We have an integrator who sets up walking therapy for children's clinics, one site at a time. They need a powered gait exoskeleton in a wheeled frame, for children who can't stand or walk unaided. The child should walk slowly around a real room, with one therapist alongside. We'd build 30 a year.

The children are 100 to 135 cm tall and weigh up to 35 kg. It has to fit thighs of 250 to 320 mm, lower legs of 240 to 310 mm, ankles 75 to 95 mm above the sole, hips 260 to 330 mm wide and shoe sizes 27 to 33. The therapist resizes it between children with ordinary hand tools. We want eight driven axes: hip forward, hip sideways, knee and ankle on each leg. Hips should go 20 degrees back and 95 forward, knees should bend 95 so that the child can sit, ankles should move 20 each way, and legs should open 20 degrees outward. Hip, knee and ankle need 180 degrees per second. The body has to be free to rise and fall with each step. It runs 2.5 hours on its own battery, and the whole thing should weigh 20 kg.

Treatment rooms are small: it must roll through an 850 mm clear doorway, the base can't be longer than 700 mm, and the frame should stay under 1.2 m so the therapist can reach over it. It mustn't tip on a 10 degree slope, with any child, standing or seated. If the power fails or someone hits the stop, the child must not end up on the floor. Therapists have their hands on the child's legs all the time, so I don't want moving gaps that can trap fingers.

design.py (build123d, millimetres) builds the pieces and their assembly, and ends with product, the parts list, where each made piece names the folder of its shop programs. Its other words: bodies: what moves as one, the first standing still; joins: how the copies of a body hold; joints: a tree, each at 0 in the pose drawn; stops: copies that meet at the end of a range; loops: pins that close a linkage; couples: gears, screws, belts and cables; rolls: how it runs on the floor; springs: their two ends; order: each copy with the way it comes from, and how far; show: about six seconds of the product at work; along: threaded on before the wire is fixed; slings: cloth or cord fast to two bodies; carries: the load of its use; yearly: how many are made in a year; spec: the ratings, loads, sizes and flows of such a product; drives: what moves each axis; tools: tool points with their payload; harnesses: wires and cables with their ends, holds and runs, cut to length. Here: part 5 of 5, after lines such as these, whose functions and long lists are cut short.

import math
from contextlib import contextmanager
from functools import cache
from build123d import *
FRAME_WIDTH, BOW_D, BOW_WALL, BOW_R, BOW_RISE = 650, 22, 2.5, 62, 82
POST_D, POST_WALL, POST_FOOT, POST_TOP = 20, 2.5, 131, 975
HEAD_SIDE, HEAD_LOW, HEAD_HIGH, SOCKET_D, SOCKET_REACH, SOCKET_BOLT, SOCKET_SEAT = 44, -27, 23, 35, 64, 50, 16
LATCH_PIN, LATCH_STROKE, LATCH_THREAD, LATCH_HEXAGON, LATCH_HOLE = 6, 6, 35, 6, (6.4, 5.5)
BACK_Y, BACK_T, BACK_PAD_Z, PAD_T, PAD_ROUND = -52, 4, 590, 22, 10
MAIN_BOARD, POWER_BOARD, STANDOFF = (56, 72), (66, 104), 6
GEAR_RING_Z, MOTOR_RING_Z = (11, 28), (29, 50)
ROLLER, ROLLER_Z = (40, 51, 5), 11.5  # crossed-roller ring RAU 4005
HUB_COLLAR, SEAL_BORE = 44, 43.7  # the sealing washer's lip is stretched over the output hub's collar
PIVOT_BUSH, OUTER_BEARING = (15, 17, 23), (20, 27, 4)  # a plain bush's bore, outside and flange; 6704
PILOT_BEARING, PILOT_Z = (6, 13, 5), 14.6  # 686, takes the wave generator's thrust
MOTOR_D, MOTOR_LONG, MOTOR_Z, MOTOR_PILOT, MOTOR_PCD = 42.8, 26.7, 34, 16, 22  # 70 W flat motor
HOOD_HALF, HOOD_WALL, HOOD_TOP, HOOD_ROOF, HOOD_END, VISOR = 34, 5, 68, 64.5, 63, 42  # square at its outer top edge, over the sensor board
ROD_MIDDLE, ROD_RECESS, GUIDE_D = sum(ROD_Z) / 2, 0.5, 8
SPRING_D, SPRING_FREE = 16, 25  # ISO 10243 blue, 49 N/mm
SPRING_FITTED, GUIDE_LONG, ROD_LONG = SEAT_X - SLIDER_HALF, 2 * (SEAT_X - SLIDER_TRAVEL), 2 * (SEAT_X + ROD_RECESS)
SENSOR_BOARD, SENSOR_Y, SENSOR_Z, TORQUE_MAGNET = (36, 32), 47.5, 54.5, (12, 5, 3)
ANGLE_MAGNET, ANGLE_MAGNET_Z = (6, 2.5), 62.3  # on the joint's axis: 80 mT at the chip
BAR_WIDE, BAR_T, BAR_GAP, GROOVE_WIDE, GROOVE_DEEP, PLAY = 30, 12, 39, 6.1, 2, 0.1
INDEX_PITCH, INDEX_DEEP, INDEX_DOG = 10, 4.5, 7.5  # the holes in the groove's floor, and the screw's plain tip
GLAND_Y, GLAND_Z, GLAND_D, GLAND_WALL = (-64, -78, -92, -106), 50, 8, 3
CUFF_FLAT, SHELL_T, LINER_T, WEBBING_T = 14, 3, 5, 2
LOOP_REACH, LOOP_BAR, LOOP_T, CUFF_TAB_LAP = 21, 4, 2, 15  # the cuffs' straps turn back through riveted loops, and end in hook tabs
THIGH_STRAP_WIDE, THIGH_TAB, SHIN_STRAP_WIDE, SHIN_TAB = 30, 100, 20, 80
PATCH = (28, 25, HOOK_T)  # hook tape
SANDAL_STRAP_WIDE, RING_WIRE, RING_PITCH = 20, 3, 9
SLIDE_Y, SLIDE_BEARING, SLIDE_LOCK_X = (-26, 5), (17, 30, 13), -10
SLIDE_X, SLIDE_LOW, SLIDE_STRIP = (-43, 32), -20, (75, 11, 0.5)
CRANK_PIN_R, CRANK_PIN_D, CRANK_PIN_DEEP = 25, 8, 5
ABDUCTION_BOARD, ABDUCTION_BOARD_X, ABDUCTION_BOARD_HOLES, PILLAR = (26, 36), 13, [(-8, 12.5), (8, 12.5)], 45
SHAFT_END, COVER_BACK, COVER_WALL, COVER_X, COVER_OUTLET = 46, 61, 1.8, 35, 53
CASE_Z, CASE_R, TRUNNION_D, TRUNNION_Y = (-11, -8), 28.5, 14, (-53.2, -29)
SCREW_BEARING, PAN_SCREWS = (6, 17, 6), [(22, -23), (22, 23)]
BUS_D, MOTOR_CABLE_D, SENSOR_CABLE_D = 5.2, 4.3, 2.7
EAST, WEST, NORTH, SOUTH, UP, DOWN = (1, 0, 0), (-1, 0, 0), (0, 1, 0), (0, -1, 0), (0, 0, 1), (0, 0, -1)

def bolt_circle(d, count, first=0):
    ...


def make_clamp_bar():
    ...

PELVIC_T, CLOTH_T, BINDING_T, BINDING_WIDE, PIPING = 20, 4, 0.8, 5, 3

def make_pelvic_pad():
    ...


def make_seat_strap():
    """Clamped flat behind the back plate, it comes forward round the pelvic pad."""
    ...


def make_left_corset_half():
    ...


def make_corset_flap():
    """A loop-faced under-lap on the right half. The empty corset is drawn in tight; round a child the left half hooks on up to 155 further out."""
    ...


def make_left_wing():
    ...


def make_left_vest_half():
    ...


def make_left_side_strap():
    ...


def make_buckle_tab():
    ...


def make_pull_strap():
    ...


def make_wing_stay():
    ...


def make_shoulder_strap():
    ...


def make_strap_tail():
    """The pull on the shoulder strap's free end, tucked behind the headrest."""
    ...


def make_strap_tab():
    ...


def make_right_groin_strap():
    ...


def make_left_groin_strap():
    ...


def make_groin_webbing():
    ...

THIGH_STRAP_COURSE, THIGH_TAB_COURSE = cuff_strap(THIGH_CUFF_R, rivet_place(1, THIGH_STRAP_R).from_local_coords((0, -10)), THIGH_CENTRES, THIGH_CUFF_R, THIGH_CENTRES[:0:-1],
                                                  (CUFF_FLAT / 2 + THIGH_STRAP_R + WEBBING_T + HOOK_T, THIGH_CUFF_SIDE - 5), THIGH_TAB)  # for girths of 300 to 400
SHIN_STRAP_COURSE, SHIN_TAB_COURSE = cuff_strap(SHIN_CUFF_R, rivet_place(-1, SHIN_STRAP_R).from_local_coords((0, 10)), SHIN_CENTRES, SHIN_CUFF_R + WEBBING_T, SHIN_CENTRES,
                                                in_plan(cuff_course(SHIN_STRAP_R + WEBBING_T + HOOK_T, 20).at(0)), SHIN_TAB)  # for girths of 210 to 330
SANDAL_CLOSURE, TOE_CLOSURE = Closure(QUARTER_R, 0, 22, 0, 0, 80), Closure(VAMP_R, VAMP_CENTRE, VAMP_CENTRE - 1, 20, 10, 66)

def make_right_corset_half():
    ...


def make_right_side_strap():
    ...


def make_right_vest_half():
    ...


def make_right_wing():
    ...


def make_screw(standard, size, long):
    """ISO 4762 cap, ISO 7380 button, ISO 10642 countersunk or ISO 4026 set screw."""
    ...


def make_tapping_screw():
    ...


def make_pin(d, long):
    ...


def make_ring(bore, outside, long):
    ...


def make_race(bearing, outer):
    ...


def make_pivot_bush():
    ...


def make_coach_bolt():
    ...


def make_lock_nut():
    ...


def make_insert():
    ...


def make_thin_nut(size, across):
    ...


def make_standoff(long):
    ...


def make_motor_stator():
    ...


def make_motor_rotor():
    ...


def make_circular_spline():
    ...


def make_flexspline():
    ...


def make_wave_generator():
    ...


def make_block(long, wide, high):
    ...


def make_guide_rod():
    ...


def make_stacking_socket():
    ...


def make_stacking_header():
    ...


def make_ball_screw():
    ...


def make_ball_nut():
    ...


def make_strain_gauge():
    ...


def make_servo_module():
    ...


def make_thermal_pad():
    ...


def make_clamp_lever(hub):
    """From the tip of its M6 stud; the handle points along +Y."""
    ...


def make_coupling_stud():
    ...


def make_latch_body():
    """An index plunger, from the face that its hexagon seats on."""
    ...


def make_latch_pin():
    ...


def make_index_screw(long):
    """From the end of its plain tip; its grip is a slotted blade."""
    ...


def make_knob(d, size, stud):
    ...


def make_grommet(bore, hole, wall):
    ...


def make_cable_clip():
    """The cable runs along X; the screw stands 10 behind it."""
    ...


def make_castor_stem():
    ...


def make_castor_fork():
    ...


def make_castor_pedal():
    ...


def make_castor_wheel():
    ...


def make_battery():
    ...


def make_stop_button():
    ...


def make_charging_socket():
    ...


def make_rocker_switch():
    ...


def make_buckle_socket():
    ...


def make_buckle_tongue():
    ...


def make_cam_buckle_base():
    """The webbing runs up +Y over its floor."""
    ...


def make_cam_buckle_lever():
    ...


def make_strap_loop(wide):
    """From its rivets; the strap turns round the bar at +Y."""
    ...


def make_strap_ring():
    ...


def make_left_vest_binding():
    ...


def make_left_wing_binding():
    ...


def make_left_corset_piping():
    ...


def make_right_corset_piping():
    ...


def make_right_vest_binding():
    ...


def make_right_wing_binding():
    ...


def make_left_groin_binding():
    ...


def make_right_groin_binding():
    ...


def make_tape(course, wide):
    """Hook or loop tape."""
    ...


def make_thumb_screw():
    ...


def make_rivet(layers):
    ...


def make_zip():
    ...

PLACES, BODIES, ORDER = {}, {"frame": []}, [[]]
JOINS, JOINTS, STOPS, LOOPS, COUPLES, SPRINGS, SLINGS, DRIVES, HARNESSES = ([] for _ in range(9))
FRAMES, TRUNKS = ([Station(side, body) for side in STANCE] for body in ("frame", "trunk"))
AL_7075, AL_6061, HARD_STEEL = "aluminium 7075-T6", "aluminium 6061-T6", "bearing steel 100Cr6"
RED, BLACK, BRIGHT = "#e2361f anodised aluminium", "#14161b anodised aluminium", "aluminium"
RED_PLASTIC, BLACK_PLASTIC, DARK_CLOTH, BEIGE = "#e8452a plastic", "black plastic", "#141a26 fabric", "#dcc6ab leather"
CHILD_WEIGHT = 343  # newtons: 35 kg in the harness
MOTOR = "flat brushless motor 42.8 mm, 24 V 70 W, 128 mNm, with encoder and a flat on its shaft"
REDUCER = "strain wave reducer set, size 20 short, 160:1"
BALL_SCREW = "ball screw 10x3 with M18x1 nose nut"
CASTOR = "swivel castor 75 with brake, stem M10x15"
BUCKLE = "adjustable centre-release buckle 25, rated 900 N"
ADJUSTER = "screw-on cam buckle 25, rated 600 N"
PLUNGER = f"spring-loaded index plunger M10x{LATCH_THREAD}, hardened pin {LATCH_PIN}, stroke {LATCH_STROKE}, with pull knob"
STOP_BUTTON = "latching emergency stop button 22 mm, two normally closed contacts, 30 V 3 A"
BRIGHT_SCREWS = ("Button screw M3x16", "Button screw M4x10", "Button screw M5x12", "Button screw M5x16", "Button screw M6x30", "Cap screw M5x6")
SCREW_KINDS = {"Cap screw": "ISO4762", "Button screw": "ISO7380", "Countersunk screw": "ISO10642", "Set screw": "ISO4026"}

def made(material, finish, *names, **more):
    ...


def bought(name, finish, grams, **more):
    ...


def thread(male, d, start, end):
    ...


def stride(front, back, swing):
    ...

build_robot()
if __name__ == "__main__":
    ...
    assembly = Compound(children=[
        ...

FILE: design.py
        *[at * make_pelvic_pad() for at in PLACES["Pelvic pad"]],  # Pelvic pad
        *[at * make_seat_strap() for at in PLACES["Seat strap"]],  # Seat strap
        *[at * make_left_corset_half() for at in PLACES["Left corset half"]],  # Left corset half
        *[at * make_right_corset_half() for at in PLACES["Right corset half"]],  # Right corset half
        *[at * make_corset_flap() for at in PLACES["Corset flap"]],  # Corset flap
        *[at * make_left_wing() for at in PLACES["Left wing"]],  # Left wing
        *[at * make_left_vest_half() for at in PLACES["Left vest half"]],  # Left vest half
        *[at * make_left_side_strap() for at in PLACES["Left side strap"]],  # Left side strap
        *[at * make_shoulder_strap() for at in PLACES["Shoulder strap"]],  # Shoulder strap
        *[at * make_strap_tail() for at in PLACES["Strap tail"]],  # Strap tail
        *[at * make_right_wing() for at in PLACES["Right wing"]],  # Right wing
        *[at * make_right_vest_half() for at in PLACES["Right vest half"]],  # Right vest half
        *[at * make_right_side_strap() for at in PLACES["Right side strap"]],  # Right side strap
        *[at * make_right_groin_strap() for at in PLACES["Right groin strap"]],  # Right groin strap
        *[at * make_strap_tab() for at in PLACES["Strap tab"]],  # Strap tab
        *[at * make_left_groin_strap() for at in PLACES["Left groin strap"]],  # Left groin strap
        *[at * make_groin_webbing() for at in PLACES["Groin webbing"]],  # Groin webbing
        *[at * make_clamp_bar() for at in PLACES["Clamp bar"]],  # Clamp bar
        *[at * make_wing_stay() for at in PLACES["Wing stay"]],  # Wing stay
        *[at * make_buckle_tab() for at in PLACES["Buckle tab"]],  # Buckle tab
        *[at * make_pull_strap() for at in PLACES["Pull strap"]],  # Pull strap
        *[at * make_castor_stem() for at in PLACES["Castor stem"]],  # Castor stem
        *[at * make_castor_fork() for at in PLACES["Castor fork"]],  # Castor fork
        *[at * make_castor_pedal() for at in PLACES["Castor pedal"]],  # Castor pedal
        *[at * make_castor_wheel() for at in PLACES["Castor wheel"]],  # Castor wheel
        *[at * make_cable_clip() for at in PLACES["Cable clip"]],  # Cable clip
        *[at * make_standoff(STANDOFF) for at in PLACES["Standoff"]],  # Standoff
        *[at * make_standoff(PILLAR) for at in PLACES["Pillar"]],  # Pillar
        *[at * make_block(*SLIDE_STRIP) for at in PLACES["Slide strip"]],  # Slide strip
        *[at * make_ring(TRUNNION_D, TRUNNION_D + 2, 20) for at in PLACES["Trunnion bush"]],  # Trunnion bush
        *[at * make_race(SLIDE_BEARING, False) for at in PLACES["Needle bearing inner ring"]],  # Needle bearing inner ring
        *[at * make_race(SLIDE_BEARING, True) for at in PLACES["Needle bearing outer ring"]],  # Needle bearing outer ring
        *[at * make_ring(20.1, 35, 1) for at in PLACES["Thrust washer"]],  # Thrust washer
        *[at * make_race(SCREW_BEARING, False) for at in PLACES["Bearing 706 inner ring"]],  # Bearing 706 inner ring
        *[at * make_race(SCREW_BEARING, True) for at in PLACES["Bearing 706 outer ring"]],  # Bearing 706 outer ring
        *[at * make_motor_stator() for at in PLACES["Motor stator"]],  # Motor stator
        *[at * make_motor_rotor() for at in PLACES["Motor rotor"]],  # Motor rotor
        *[at * make_ball_nut() for at in PLACES["Ball nut"]],  # Ball nut
        *[at * make_ball_screw() for at in PLACES["Ball screw"]],  # Ball screw
        *[at * make_thin_nut(6, 10) for at in PLACES["Thin nut M6"]],  # Thin nut M6
        *[at * make_pin(6, 10) for at in PLACES["Dowel 6x10"]],  # Dowel 6x10
        *[at * make_strain_gauge() for at in PLACES["Strain gauge"]],  # Strain gauge
        *[at * make_pin(6, 30) for at in PLACES["Dowel 6x30"]],  # Dowel 6x30
        *[at * make_pin(CRANK_PIN_D, 24) for at in PLACES["Dowel 8x24"]],  # Dowel 8x24
        *[at * make_ring(6.4, 18, 1.6) for at in PLACES["Wide washer M6"]],  # Wide washer M6
        *[at * make_clamp_lever(12) for at in PLACES["Clamp lever"]],  # Clamp lever
        *[at * make_clamp_lever(20) for at in PLACES["Collar lever"]],  # Collar lever
        *[at * make_coupling_stud() for at in PLACES["Coupling stud"]],  # Coupling stud
        *[at * make_latch_body() for at in PLACES["Latch body"]],  # Latch body
        *[at * make_latch_pin() for at in PLACES["Latch pin"]],  # Latch pin
        *[at * make_pin(4, 16) for at in PLACES["Dowel 4x16"]],  # Dowel 4x16
        *[at * make_race(ROLLER, False) for at in PLACES["Crossed roller inner ring"]],  # Crossed roller inner ring
        *[at * make_race(ROLLER, True) for at in PLACES["Crossed roller outer ring"]],  # Crossed roller outer ring
        *[at * make_ring(SEAL_BORE, ROLLER[1], ROLLER_Z - GEAR_RING_Z[0]) for at in PLACES["Sealing washer"]],  # Sealing washer
        *[at * make_race(PILOT_BEARING, False) for at in PLACES["Bearing 686 inner ring"]],  # Bearing 686 inner ring
        *[at * make_race(PILOT_BEARING, True) for at in PLACES["Bearing 686 outer ring"]],  # Bearing 686 outer ring
        *[at * make_flexspline() for at in PLACES["Flexspline"]],  # Flexspline
        *[at * make_circular_spline() for at in PLACES["Circular spline"]],  # Circular spline
        *[at * make_ring(5, GLAND_D - PLAY, 12) for at in PLACES["Lead sleeve"]],  # Lead sleeve
        *[at * make_wave_generator() for at in PLACES["Wave generator"]],  # Wave generator
        *[at * make_ring(0, *ANGLE_MAGNET) for at in PLACES["Angle magnet"]],  # Angle magnet
        *[at * make_pivot_bush() for at in PLACES["Pivot bush"]],  # Pivot bush
        *[at * make_pin(6, 20) for at in PLACES["Dowel 6x20"]],  # Dowel 6x20
        *[at * make_block(*TORQUE_MAGNET) for at in PLACES["Torque magnet"]],  # Torque magnet
        *[at * make_ring(GUIDE_D + 0.6, SPRING_D - 0.4, SPRING_FITTED) for at in PLACES["Die spring"]],  # Die spring
        *[at * make_guide_rod() for at in PLACES["Guide rod"]],  # Guide rod
        *[at * make_stacking_socket() for at in PLACES["Stacking socket"]],  # Stacking socket
        *[at * make_stacking_header() for at in PLACES["Stacking header"]],  # Stacking header
        *[at * make_grommet(SENSOR_CABLE_D, 6.5, HOOD_WALL) for at in PLACES["Hood grommet"]],  # Hood grommet
        *[at * make_grommet(SENSOR_CABLE_D, 6.5, COVER_WALL) for at in PLACES["Cover grommet"]],  # Cover grommet
        *[at * make_coach_bolt() for at in PLACES["Coach bolt"]],  # Coach bolt
        *[at * make_lock_nut() for at in PLACES["Lock nut M6"]],  # Lock nut M6
        *[at * make_index_screw(20) for at in PLACES["Index screw"]],  # Index screw
        *[at * make_thermal_pad() for at in PLACES["Thermal pad"]],  # Thermal pad
        *[at * make_servo_module() for at in PLACES["Servo module"]],  # Servo module
        *[at * make_tapping_screw() for at in PLACES["Tapping screw"]],  # Tapping screw
        *[at * make_grommet(SENSOR_CABLE_D, GLAND_D, GLAND_WALL) for at in PLACES["Sensor grommet"]],  # Sensor grommet
        *[at * make_grommet(BUS_D, GLAND_D, GLAND_WALL) for at in PLACES["Bus grommet"]],  # Bus grommet
        *[at * make_grommet(MOTOR_CABLE_D, GLAND_D, GLAND_WALL) for at in PLACES["Motor grommet"]],  # Motor grommet
        *[at * make_race(OUTER_BEARING, False) for at in PLACES["Bearing 6704 inner ring"]],  # Bearing 6704 inner ring
        *[at * make_race(OUTER_BEARING, True) for at in PLACES["Bearing 6704 outer ring"]],  # Bearing 6704 outer ring
        *[at * make_knob(25, 6, 12) for at in PLACES["Cuff knob"]],  # Cuff knob
        *[at * make_knob(20, 6, 10) for at in PLACES["Arm knob"]],  # Arm knob
        *[at * make_insert() for at in PLACES["Insert"]],  # Insert
        *[at * make_stop_button() for at in PLACES["Stop button"]],  # Stop button
        *[at * make_ring(22, 28, 4) for at in PLACES["Stop button nut"]],  # Stop button nut
        *[at * make_rocker_switch() for at in PLACES["Rocker switch"]],  # Rocker switch
        *[at * make_charging_socket() for at in PLACES["Charging socket"]],  # Charging socket
        *[at * make_thin_nut(8, 13) for at in PLACES["Socket nut"]],  # Socket nut
        *[at * make_battery() for at in PLACES["Battery"]],  # Battery
        *[at * make_knob(20, 4, 10) for at in PLACES["Small knob"]],  # Small knob
        *[at * make_buckle_socket() for at in PLACES["Buckle socket"]],  # Buckle socket
        *[at * make_buckle_tongue() for at in PLACES["Buckle tongue"]],  # Buckle tongue
        *[at * make_zip() for at in PLACES["Zip"]],  # Zip
        *[at * make_cam_buckle_base() for at in PLACES["Cam buckle base"]],  # Cam buckle base
        *[at * make_cam_buckle_lever() for at in PLACES["Cam buckle lever"]],  # Cam buckle lever
        *[at * make_left_vest_binding() for at in PLACES["Left vest binding"]],  # Left vest binding
        *[at * make_right_vest_binding() for at in PLACES["Right vest binding"]],  # Right vest binding
        *[at * make_left_wing_binding() for at in PLACES["Left wing binding"]],  # Left wing binding
        *[at * make_right_wing_binding() for at in PLACES["Right wing binding"]],  # Right wing binding
        *[at * make_left_corset_piping() for at in PLACES["Left corset piping"]],  # Left corset piping
        *[at * make_right_corset_piping() for at in PLACES["Right corset piping"]],  # Right corset piping
        *[at * make_left_groin_binding() for at in PLACES["Left groin binding"]],  # Left groin binding
        *[at * make_right_groin_binding() for at in PLACES["Right groin binding"]],  # Right groin binding
        *[at * make_tape(THIGH_TAB_COURSE, THIGH_STRAP_WIDE) for at in PLACES["Thigh hook tab"]],  # Thigh hook tab
        *[at * make_tape(SHIN_TAB_COURSE, SHIN_STRAP_WIDE) for at in PLACES["Shin hook tab"]],  # Shin hook tab
        *[at * make_strap_loop(THIGH_STRAP_WIDE) for at in PLACES["Thigh strap loop"]],  # Thigh strap loop
        *[at * make_strap_loop(SHIN_STRAP_WIDE) for at in PLACES["Shin strap loop"]],  # Shin strap loop
        *[at * make_rivet(LOOP_T) for at in PLACES["Thigh rivet"]],  # Thigh rivet
        *[at * make_rivet(LOOP_T + WEBBING_T) for at in PLACES["Shin rivet"]],  # Shin rivet
        *[at * make_block(*PATCH) for at in PLACES["Hook patch"]],  # Hook patch
        *[at * make_strap_ring() for at in PLACES["Strap ring"]],  # Strap ring
        *[at * make_thumb_screw() for at in PLACES["Thumb screw"]],  # Thumb screw
        *[at * make_tape(SANDAL_CLOSURE.loop, SANDAL_STRAP_WIDE) for at in PLACES["Sandal loop tape"]],  # Sandal loop tape
        *[at * make_tape(SANDAL_CLOSURE.hook, SANDAL_STRAP_WIDE) for at in PLACES["Sandal hook tape"]],  # Sandal hook tape
        *[at * make_tape(TOE_CLOSURE.loop, SANDAL_STRAP_WIDE) for at in PLACES["Toe loop tape"]],  # Toe loop tape
        *[at * make_tape(TOE_CLOSURE.hook, SANDAL_STRAP_WIDE) for at in PLACES["Toe hook tape"]],  # Toe hook tape
        *[at * make_screw("ISO10642", 3, 6) for at in PLACES["Countersunk screw M3x6"]],  # Countersunk screw M3x6
        *[at * make_screw("ISO10642", 3, 10) for at in PLACES["Countersunk screw M3x10"]],  # Countersunk screw M3x10
        *[at * make_screw("ISO10642", 3, 16) for at in PLACES["Countersunk screw M3x16"]],  # Countersunk screw M3x16
        *[at * make_screw("ISO10642", 4, 8) for at in PLACES["Countersunk screw M4x8"]],  # Countersunk screw M4x8
        *[at * make_screw("ISO10642", 4, 10) for at in PLACES["Countersunk screw M4x10"]],  # Countersunk screw M4x10
        *[at * make_screw("ISO10642", 4, 12) for at in PLACES["Countersunk screw M4x12"]],  # Countersunk screw M4x12
        *[at * make_screw("ISO10642", 5, 20) for at in PLACES["Countersunk screw M5x20"]],  # Countersunk screw M5x20
        *[at * make_screw("ISO10642", 6, 20) for at in PLACES["Countersunk screw M6x20"]],  # Countersunk screw M6x20
        *[at * make_screw("ISO4026", 3, 3) for at in PLACES["Set screw M3x3"]],  # Set screw M3x3
        *[at * make_screw("ISO4026", 3, 4) for at in PLACES["Set screw M3x4"]],  # Set screw M3x4
        *[at * make_screw("ISO4762", 2.5, 5) for at in PLACES["Cap screw M2.5x5"]],  # Cap screw M2.5x5
        *[at * make_screw("ISO4762", 2.5, 6) for at in PLACES["Cap screw M2.5x6"]],  # Cap screw M2.5x6
        *[at * make_screw("ISO4762", 3, 6) for at in PLACES["Cap screw M3x6"]],  # Cap screw M3x6
        *[at * make_screw("ISO4762", 3, 8) for at in PLACES["Cap screw M3x8"]],  # Cap screw M3x8
        *[at * make_screw("ISO4762", 3, 10) for at in PLACES["Cap screw M3x10"]],  # Cap screw M3x10
        *[at * make_screw("ISO4762", 3, 12) for at in PLACES["Cap screw M3x12"]],  # Cap screw M3x12
        *[at * make_screw("ISO4762", 3, 16) for at in PLACES["Cap screw M3x16"]],  # Cap screw M3x16
        *[at * make_screw("ISO4762", 4, 14) for at in PLACES["Cap screw M4x14"]],  # Cap screw M4x14
        *[at * make_screw("ISO4762", 5, 6) for at in PLACES["Cap screw M5x6"]],  # Cap screw M5x6
        *[at * make_screw("ISO4762", 5, 16) for at in PLACES["Cap screw M5x16"]],  # Cap screw M5x16
        *[at * make_screw("ISO4762", 5, 20) for at in PLACES["Cap screw M5x20"]],  # Cap screw M5x20
        *[at * make_screw("ISO4762", 6, 16) for at in PLACES["Cap screw M6x16"]],  # Cap screw M6x16
        *[at * make_screw("ISO4762", 6, 25) for at in PLACES["Cap screw M6x25"]],  # Cap screw M6x25
        *[at * make_screw("ISO4762", 6, 35) for at in PLACES["Cap screw M6x35"]],  # Cap screw M6x35
        *[at * make_screw("ISO7380", 3, 8) for at in PLACES["Button screw M3x8"]],  # Button screw M3x8
        *[at * make_screw("ISO7380", 3, 16) for at in PLACES["Button screw M3x16"]],  # Button screw M3x16
        *[at * make_screw("ISO7380", 4, 8) for at in PLACES["Button screw M4x8"]],  # Button screw M4x8
        *[at * make_screw("ISO7380", 4, 10) for at in PLACES["Button screw M4x10"]],  # Button screw M4x10
        *[at * make_screw("ISO7380", 4, 12) for at in PLACES["Button screw M4x12"]],  # Button screw M4x12
        *[at * make_screw("ISO7380", 4, 16) for at in PLACES["Button screw M4x16"]],  # Button screw M4x16
        *[at * make_screw("ISO7380", 5, 12) for at in PLACES["Button screw M5x12"]],  # Button screw M5x12
        *[at * make_screw("ISO7380", 5, 16) for at in PLACES["Button screw M5x16"]],  # Button screw M5x16
        *[at * make_screw("ISO7380", 6, 12) for at in PLACES["Button screw M6x12"]],  # Button screw M6x12
        *[at * make_screw("ISO7380", 6, 30) for at in PLACES["Button screw M6x30"]],  # Button screw M6x30
    ])

product = {
    "name": "Paediatric gait exoskeleton with wheeled frame",
    "yearly": 30,
    "pieces": {
        **made("aluminium 6061-T4", BLACK, "Bow"),
        **made(AL_6061, BRIGHT, "Spigot"),
        **made(AL_7075, BRIGHT, "Post", "Gauged arm", "Left gear case", "Output hub", "Spring seat"),
        **made(AL_6061, BLACK, "Rail", "Tee block", "Castor block", "Collar", "Sleeve", "Left carriage head", "Side arm", "Left coupling", "Deck", "Spine",
               "Back plate", "Left coupling plate", "Clamp bar"),
        **made("acetal (POM)", BLACK_PLASTIC, "Sleeve bush"),
        **made(AL_7075, BLACK, "Pelvic beam", "Head stem"),
        **made("PETG", RED_PLASTIC, "Rear housing"),
        **made("ABS", RED_PLASTIC, "Battery hatch", "Left drive cover", "Left drive guard", "Left box cover", "Gland plate"),
        **made("ABS", BLACK_PLASTIC, "Head shell", "Gear pan", "Cable saddle"),
        **made("FR4", "green plastic", "Main board", "Power board", "Joint board", "Sensor board", "Angle board", "Abduction board"),
        **made("foam", "#85878e fabric", "Head pad"),
        **made("foam", "#e6d3bd fabric", "Back pad", "Pelvic pad"),
        **made("fabric", DARK_CLOTH, "Strap tab", "Strap tail", "Seat strap", "Left corset half", "Corset flap", "Left side strap", "Shoulder strap", "Thigh liner", "Shin liner",
               "Shin strap", "Buckle tab", "Pull strap", "Groin webbing"),
        **made("fabric", "#232c3d fabric", "Left vest half", "Left groin strap"),
        **made("fabric", "#35496a fabric", "Left wing"),
        **made("fabric", "#383b4c fabric", "Thigh strap"),
        **made("fabric", "#8fb4c6 fabric", "Right groin strap"),
        **made(AL_7075, RED, "Left width slide", "Left slide cap", "Crank", "Gear ring", "Motor ring", "Left ankle motor ring", "Motor cap", "Left hood", "Left hip hood",
               "Outer cheek", "Left hip cheek", "Bearing lid", "Left thigh bar", "Shank bar", "Left hip arm", "Link body", "Left link plate", "Cuff arm", "Cross plate",
               "Arm holder", "Foot bracket", "Left upright", "Left stirrup"),
        **made("phosphor bronze", "bronze", "Guide sleeve", "Nut carrier"),
        **made("brass C360", "brass", "Spring slider"),
        **made("alloy steel 42CrMo4", "blackened steel", "Abduction shaft", "Slotted lever", "Pinion"),
        **made("stainless steel 303", "stainless steel", "Input hub"),
        **made(AL_7075, "#4a4c50 anodised aluminium", "Gear wheel"),
        **made("PP", BLACK_PLASTIC, "Thigh shell", "Shin shell"),
        **made("PP", "#2c3350 plastic", "Wing stay"),
        **made(AL_6061, RED, "Foot plate"),
        **made("rubber", "black rubber", "Outsole"),
        **made("cork", "#c98f55 fabric", "Midsole"),
        **made("leather", BEIGE, "Footbed", "Sandal quarter", "Left vamp flap", "Sandal strap", "Toe strap", "Ring tab"),
        "Dowel 4x16": bought("hardened dowel pin ISO 8734 4x16", "steel", 1.6, material=HARD_STEEL),
        "Dowel 6x10": bought("hardened dowel pin ISO 8734 6x10", "steel", 2.2, material=HARD_STEEL),
        "Dowel 6x20": bought("hardened dowel pin ISO 8734 6x20", "steel", 4.4, material=HARD_STEEL),
        "Dowel 6x30": bought("hardened dowel pin ISO 8734 6x30", "steel", 6.7, material=HARD_STEEL),
        "Dowel 8x24": bought("hardened dowel pin ISO 8734 8x24", "steel", 9.4, material=HARD_STEEL),
        "Guide rod": bought(f"hardened and ground shaft 6 h6 x {ROD_LONG:g}, nickel-PTFE plated, ends tapped M3", "steel", 10, material=HARD_STEEL,
                            threads=[thread(False, 3, (0, 0, 0), (0, 0, 15)), thread(False, 3, (0, 0, ROD_LONG), (0, 0, ROD_LONG - 15))]),
        "Sealing washer": bought(f"sealing washer {SEAL_BORE}x{ROLLER[1]}x0.5, FKM", "black rubber", 0.5, material="rubber FKM"),
        "Bearing 686 inner ring": bought("shielded ball bearing 686-2Z 6x13x5", "steel", 0.8),
        "Bearing 686 outer ring": bought("shielded ball bearing 686-2Z 6x13x5", "steel", 1.9),
        "Crossed roller inner ring": bought("crossed roller bearing RAU4005 40x51x5", "steel", 9.6),
        "Crossed roller outer ring": bought("crossed roller bearing RAU4005 40x51x5", "steel", 22.4),
        "Bearing 6704 inner ring": bought("sealed ball bearing 6704-2RS 20x27x4", "steel", 1.8),
        "Bearing 6704 outer ring": bought("sealed ball bearing 6704-2RS 20x27x4", "steel", 4.2),
        "Bearing 706 inner ring": bought("angular contact ball bearing 706A 6x17x6", "steel", 1.8),
        "Bearing 706 outer ring": bought("angular contact ball bearing 706A 6x17x6", "steel", 4.2),
        "Needle bearing inner ring": bought("needle roller bearing NA4903 17x30x13", "steel", 11.1),
        "Needle bearing outer ring": bought("needle roller bearing NA4903 17x30x13", "steel", 25.9),
        "Motor stator": bought(MOTOR, "steel", 85, threads=[thread(False, 3, (x, y, 0), (x, y, 4.5)) for x, y in bolt_circle(MOTOR_PCD, 3, 90)]),
        "Motor rotor": bought(MOTOR, "steel", 56),
        "Circular spline": bought(REDUCER, "blackened steel", 76),
        "Flexspline": bought(REDUCER, "steel", 18),
        "Wave generator": bought(REDUCER, "steel", 36),
        "Ball screw": bought(BALL_SCREW, "steel", 52, threads=[thread(True, 6, (0, 0, -21), (0, 0, -26))]),
        "Ball nut": bought(BALL_SCREW, "steel", 50, threads=[thread(True, 18, (0, 0, 6), (0, 0, -3))]),
        "Die spring": bought(f"compression die spring ISO 10243 blue {SPRING_D}x{SPRING_FREE}, free length {SPRING_FREE}, 49 N/mm", "#2848a8 paint", 11, material="spring steel"),
        "Torque magnet": bought("block magnet 12x5x3, N35, magnetised along its length", "steel", 1.4),
        "Angle magnet": bought("diametrically magnetised disc magnet 6x2.5, N35", "steel", 0.5),
        "Stacking socket": bought("surface-mount pin socket 2x2, pitch 2.54", BLACK_PLASTIC, 0.4),
        "Stacking header": bought("surface-mount pin header 2x2, pitch 2.54", BLACK_PLASTIC, 0.3),
        "Strain gauge": bought("strain gauge bridge with amplifier, 3.3 V", "#b8752a plastic", 0.2),
        "Trunnion bush": bought("plain bearing bush ISO 3547 14x16x20", "bronze", 7),
        "Wide washer M6": bought("washer ISO 7093 M6", "steel", 3),
        "Pivot bush": bought("flanged polymer plain bearing 15x17x5, flange 23x1, 80 MPa", "#55585c plastic", 0.7),
        "Thrust washer": bought("PTFE-lined thrust washer 20x35x1", "bronze", 5),
        "Coach bolt": bought("cup square bolt DIN 603 M6x25, 8.8", "steel", 8, threads=[thread(True, 6, (0, 0, -7), (0, 0, -25))]),
        "Lock nut M6": {"bought": "ISO7040 M6"},
        "Insert": {"bought": "INSERT M4x8"},
        "Index screw": bought("thumb screw M8x20 with dog point 6, tall flat grip and locking patch", BLACK_PLASTIC, 17, threads=[thread(True, 8, (0, 0, 20), (0, 0, INDEX_DOG))]),
        "Thin nut M6": {"bought": "ISO4035 M6"},
        **{name: bought(f"hexagon spacer M3 x {long}, male and female", "brass", grams, threads=[thread(True, 3, (0, 0, 0), (0, 0, -BACK_T)), thread(False, 3, (0, 0, long), (0, 0, long - 5.2))])
           for name, long, grams in (("Standoff", STANDOFF, 1), ("Pillar", PILLAR, 10))},
        "Slide strip": bought("bronze-backed plain bearing strip, PTFE-lined, 75x11x0.5", "bronze", 2.8),
        "Servo module": bought("servo controller module 10 to 60 V, 5 A, 15 A peak", BLACK_PLASTIC, 6),
        "Thermal pad": bought("thermal gap pad 28x18x1.5, squeezed to 1", "grey rubber", 1, material="silicone"),
        "Clamp lever": bought("adjustable clamping lever M6x12", BLACK_PLASTIC, 17, threads=[thread(True, 6, (0, 0, 12), (0, 0, 0))]),
        "Collar lever": bought("adjustable clamping lever M6x20", BLACK_PLASTIC, 19, threads=[thread(True, 6, (0, 0, 20), (0, 0, 0))]),
        "Coupling stud": bought("pan head shoulder screw DIN 923 M6x4", "steel", 6, threads=[thread(True, 6, (0, 0, 0), (0, 0, -9))]),
        "Latch body": bought(PLUNGER, "blackened steel", 18, threads=[thread(True, 10, (0, 0, 0), (0, 0, -LATCH_THREAD))]),
        "Latch pin": bought(PLUNGER, "blackened steel", 16),
        "Cuff knob": bought("star knob screw 25, M6x12", BLACK_PLASTIC, 8, threads=[thread(True, 6, (0, 0, 0), (0, 0, -12))]),
        "Arm knob": bought("star knob screw 20, M6x10", BLACK_PLASTIC, 6, threads=[thread(True, 6, (0, 0, 0), (0, 0, -10))]),
        "Small knob": bought("star knob screw 20, M4x10", BLACK_PLASTIC, 6, threads=[thread(True, 4, (0, 0, 0), (0, 0, -10))]),
        "Hood grommet": bought(f"strain relief grommet {SENSOR_CABLE_D} x 6.5", "black rubber", 0.5, material="rubber"),
        "Cover grommet": bought(f"strain relief grommet {SENSOR_CABLE_D} x 6.5, short", "black rubber", 0.3, material="rubber"),
        "Sensor grommet": bought(f"strain relief grommet {SENSOR_CABLE_D} x {GLAND_D}", "black rubber", 0.5, material="rubber"),
        "Bus grommet": bought(f"strain relief grommet {BUS_D} x {GLAND_D}", "black rubber", 0.5, material="rubber"),
        "Motor grommet": bought(f"strain relief grommet {MOTOR_CABLE_D} x {GLAND_D}", "black rubber", 0.5, material="rubber"),
        "Lead sleeve": bought("rubber cable bush 5x8x12", "black rubber", 0.3, material="rubber"),
        "Cable clip": bought("nylon P-clip 5", BLACK_PLASTIC, 1),
        "Castor stem": bought(CASTOR, "steel", 50, threads=[thread(True, 10, (0, 0, 0), (0, 0, 15))]),
        "Castor fork": bought(CASTOR, "#c9ced4 plastic", 80),
        "Castor pedal": bought(CASTOR, RED_PLASTIC, 10),
        "Castor wheel": bought(CASTOR, "#69788a plastic", 70),
        "Battery": bought("lithium-ion battery pack 25.2 V 7 Ah, 30 A, with fuse, balancer and protection that reads its thermistor", BLACK_PLASTIC, 760),
        "Stop button": bought(STOP_BUTTON, "#c01818 plastic", 30, threads=[{"male": True, "d": 22, "pitch": 1, "from": [0, 0, 0], "to": [0, 0, -24]}]),
        "Stop button nut": bought("ring nut M22x1", BLACK_PLASTIC, 2, threads=[{"male": False, "d": 22, "pitch": 1, "from": [0, 0, 0], "to": [0, 0, 4]}]),
        "Rocker switch": {"bought": "SWITCH rocker"},
        "Charging socket": {"bought": "JACK 5.5x2.1"},
        "Socket nut": {"bought": "ISO4035 M8x1"},
        "Buckle socket": bought(BUCKLE, "#30343f plastic", 7),
        "Buckle tongue": bought(BUCKLE, "#30343f plastic", 5),
        "Zip": bought("open-ended zip 85", DARK_CLOTH, 4, material="fabric"),
        "Thigh hook tab": bought("hook tape 30 wide", "#4b4e60 fabric", 1, material="fabric"),
        "Shin hook tab": bought("hook tape 20 wide", "#383b4c fabric", 0.5, material="fabric"),
        "Hook patch": bought("hook tape 25 wide", DARK_CLOTH, 0.3, material="fabric"),
        **{f"{kind} {tape} tape": bought(f"{tape} tape {SANDAL_STRAP_WIDE} wide", "#dcc6ab fabric", 0.6, material="fabric") for kind in ("Sandal", "Toe") for tape in ("loop", "hook")},
        **{f"{hand} {panel} binding": bought(f"binding tape {BINDING_WIDE} wide", DARK_CLOTH, 1, material="fabric") for hand in ("Left", "Right") for panel in ("vest", "wing", "groin")},
        **{f"{hand} corset piping": bought(f"piping {PIPING}", DARK_CLOTH, 1, material="fabric") for hand in ("Left", "Right")},
        "Cam buckle base": bought(ADJUSTER, BLACK_PLASTIC, 6),
        "Cam buckle lever": bought(ADJUSTER, BLACK_PLASTIC, 4),

        "Thigh strap loop": bought(f"nylon strap loop {THIGH_STRAP_WIDE} with rivet lug", BLACK_PLASTIC, 2.5),
        "Shin strap loop": bought(f"nylon strap loop {SHIN_STRAP_WIDE} with rivet lug", BLACK_PLASTIC, 2),
        "Strap ring": bought(f"welded rectangular ring {SANDAL_STRAP_WIDE}, wire {RING_WIRE}, nickel plated", "steel", 3.5),
        "Thigh rivet": bought("tubular cap rivet 3x5, cap 7", "steel", 0.4, set=True),
        "Shin rivet": bought("tubular cap rivet 3x7, cap 7", "steel", 0.5, set=True),
        "Thumb screw": bought("knurled thumb screw M5x12, head 11, stainless", "stainless steel", 7, threads=[thread(True, 5, (0, 0, 0), (0, 0, -12))]),
        "Tapping screw": {"bought": "TAPPING 2.9x13"},
        **{name: {"bought": f"{standard} {name.split()[-1]}", **({"finish": "zinc steel"} if name in BRIGHT_SCREWS else {})}
           for name in PLACES for kind, standard in SCREW_KINDS.items() if name.startswith(kind)},
    },
    "bodies": BODIES,
    "joins": JOINS,
    "joints": JOINTS,
    "stops": STOPS,
    "loops": LOOPS,
    "couples": COUPLES,
    "springs": SPRINGS,
    "slings": SLINGS,
    "drives": DRIVES,
    # The leg of a 35 kg child weighs 5.6 kg and lies in the cuffs; 2.5 kg on the footbed gives the hip the same moment
    "tools": [{"on": f"Footbed-{k}", "at": list(at.position), "payload_kg": 2.5} for k, at in enumerate(PLACES["Footbed"], 1)],
    "harnesses": HARNESSES,
    "order": ORDER[0],
    "rolls": {"along": list(SOUTH), "wheels": [[name, copies[0]] for name, copies in BODIES.items() if name.endswith("wheel")]},
    "show": [*({"move": {**stride(*[("left", "right"), ("right", "left")][k // 2 % 2], k % 2 == 0), "roll": 120 * (k + 1)}, "seconds": 0.9} for k in range(6)),
             {"move": {**dict.fromkeys(stride("left", "right", True), 0), "roll": 840}, "seconds": 0.9}],
    "carries": [{"on": ["Back plate-1"], "newtons": CHILD_WEIGHT}],
    "spec": {"grams": 20000, "volts": 25.2, "run_hours": 2.5, "size": [FRAME_WIDTH + HEAD_SIDE - BOW_D, None, POST_TOP + BOW_RISE + BOW_D / 2],
             "loads": [{"on": f"{hand} groin strap-1", "newtons": CHILD_WEIGHT, "way": list(DOWN)} for hand in ("Left", "Right")]},  # in a slump each takes twice its share
}
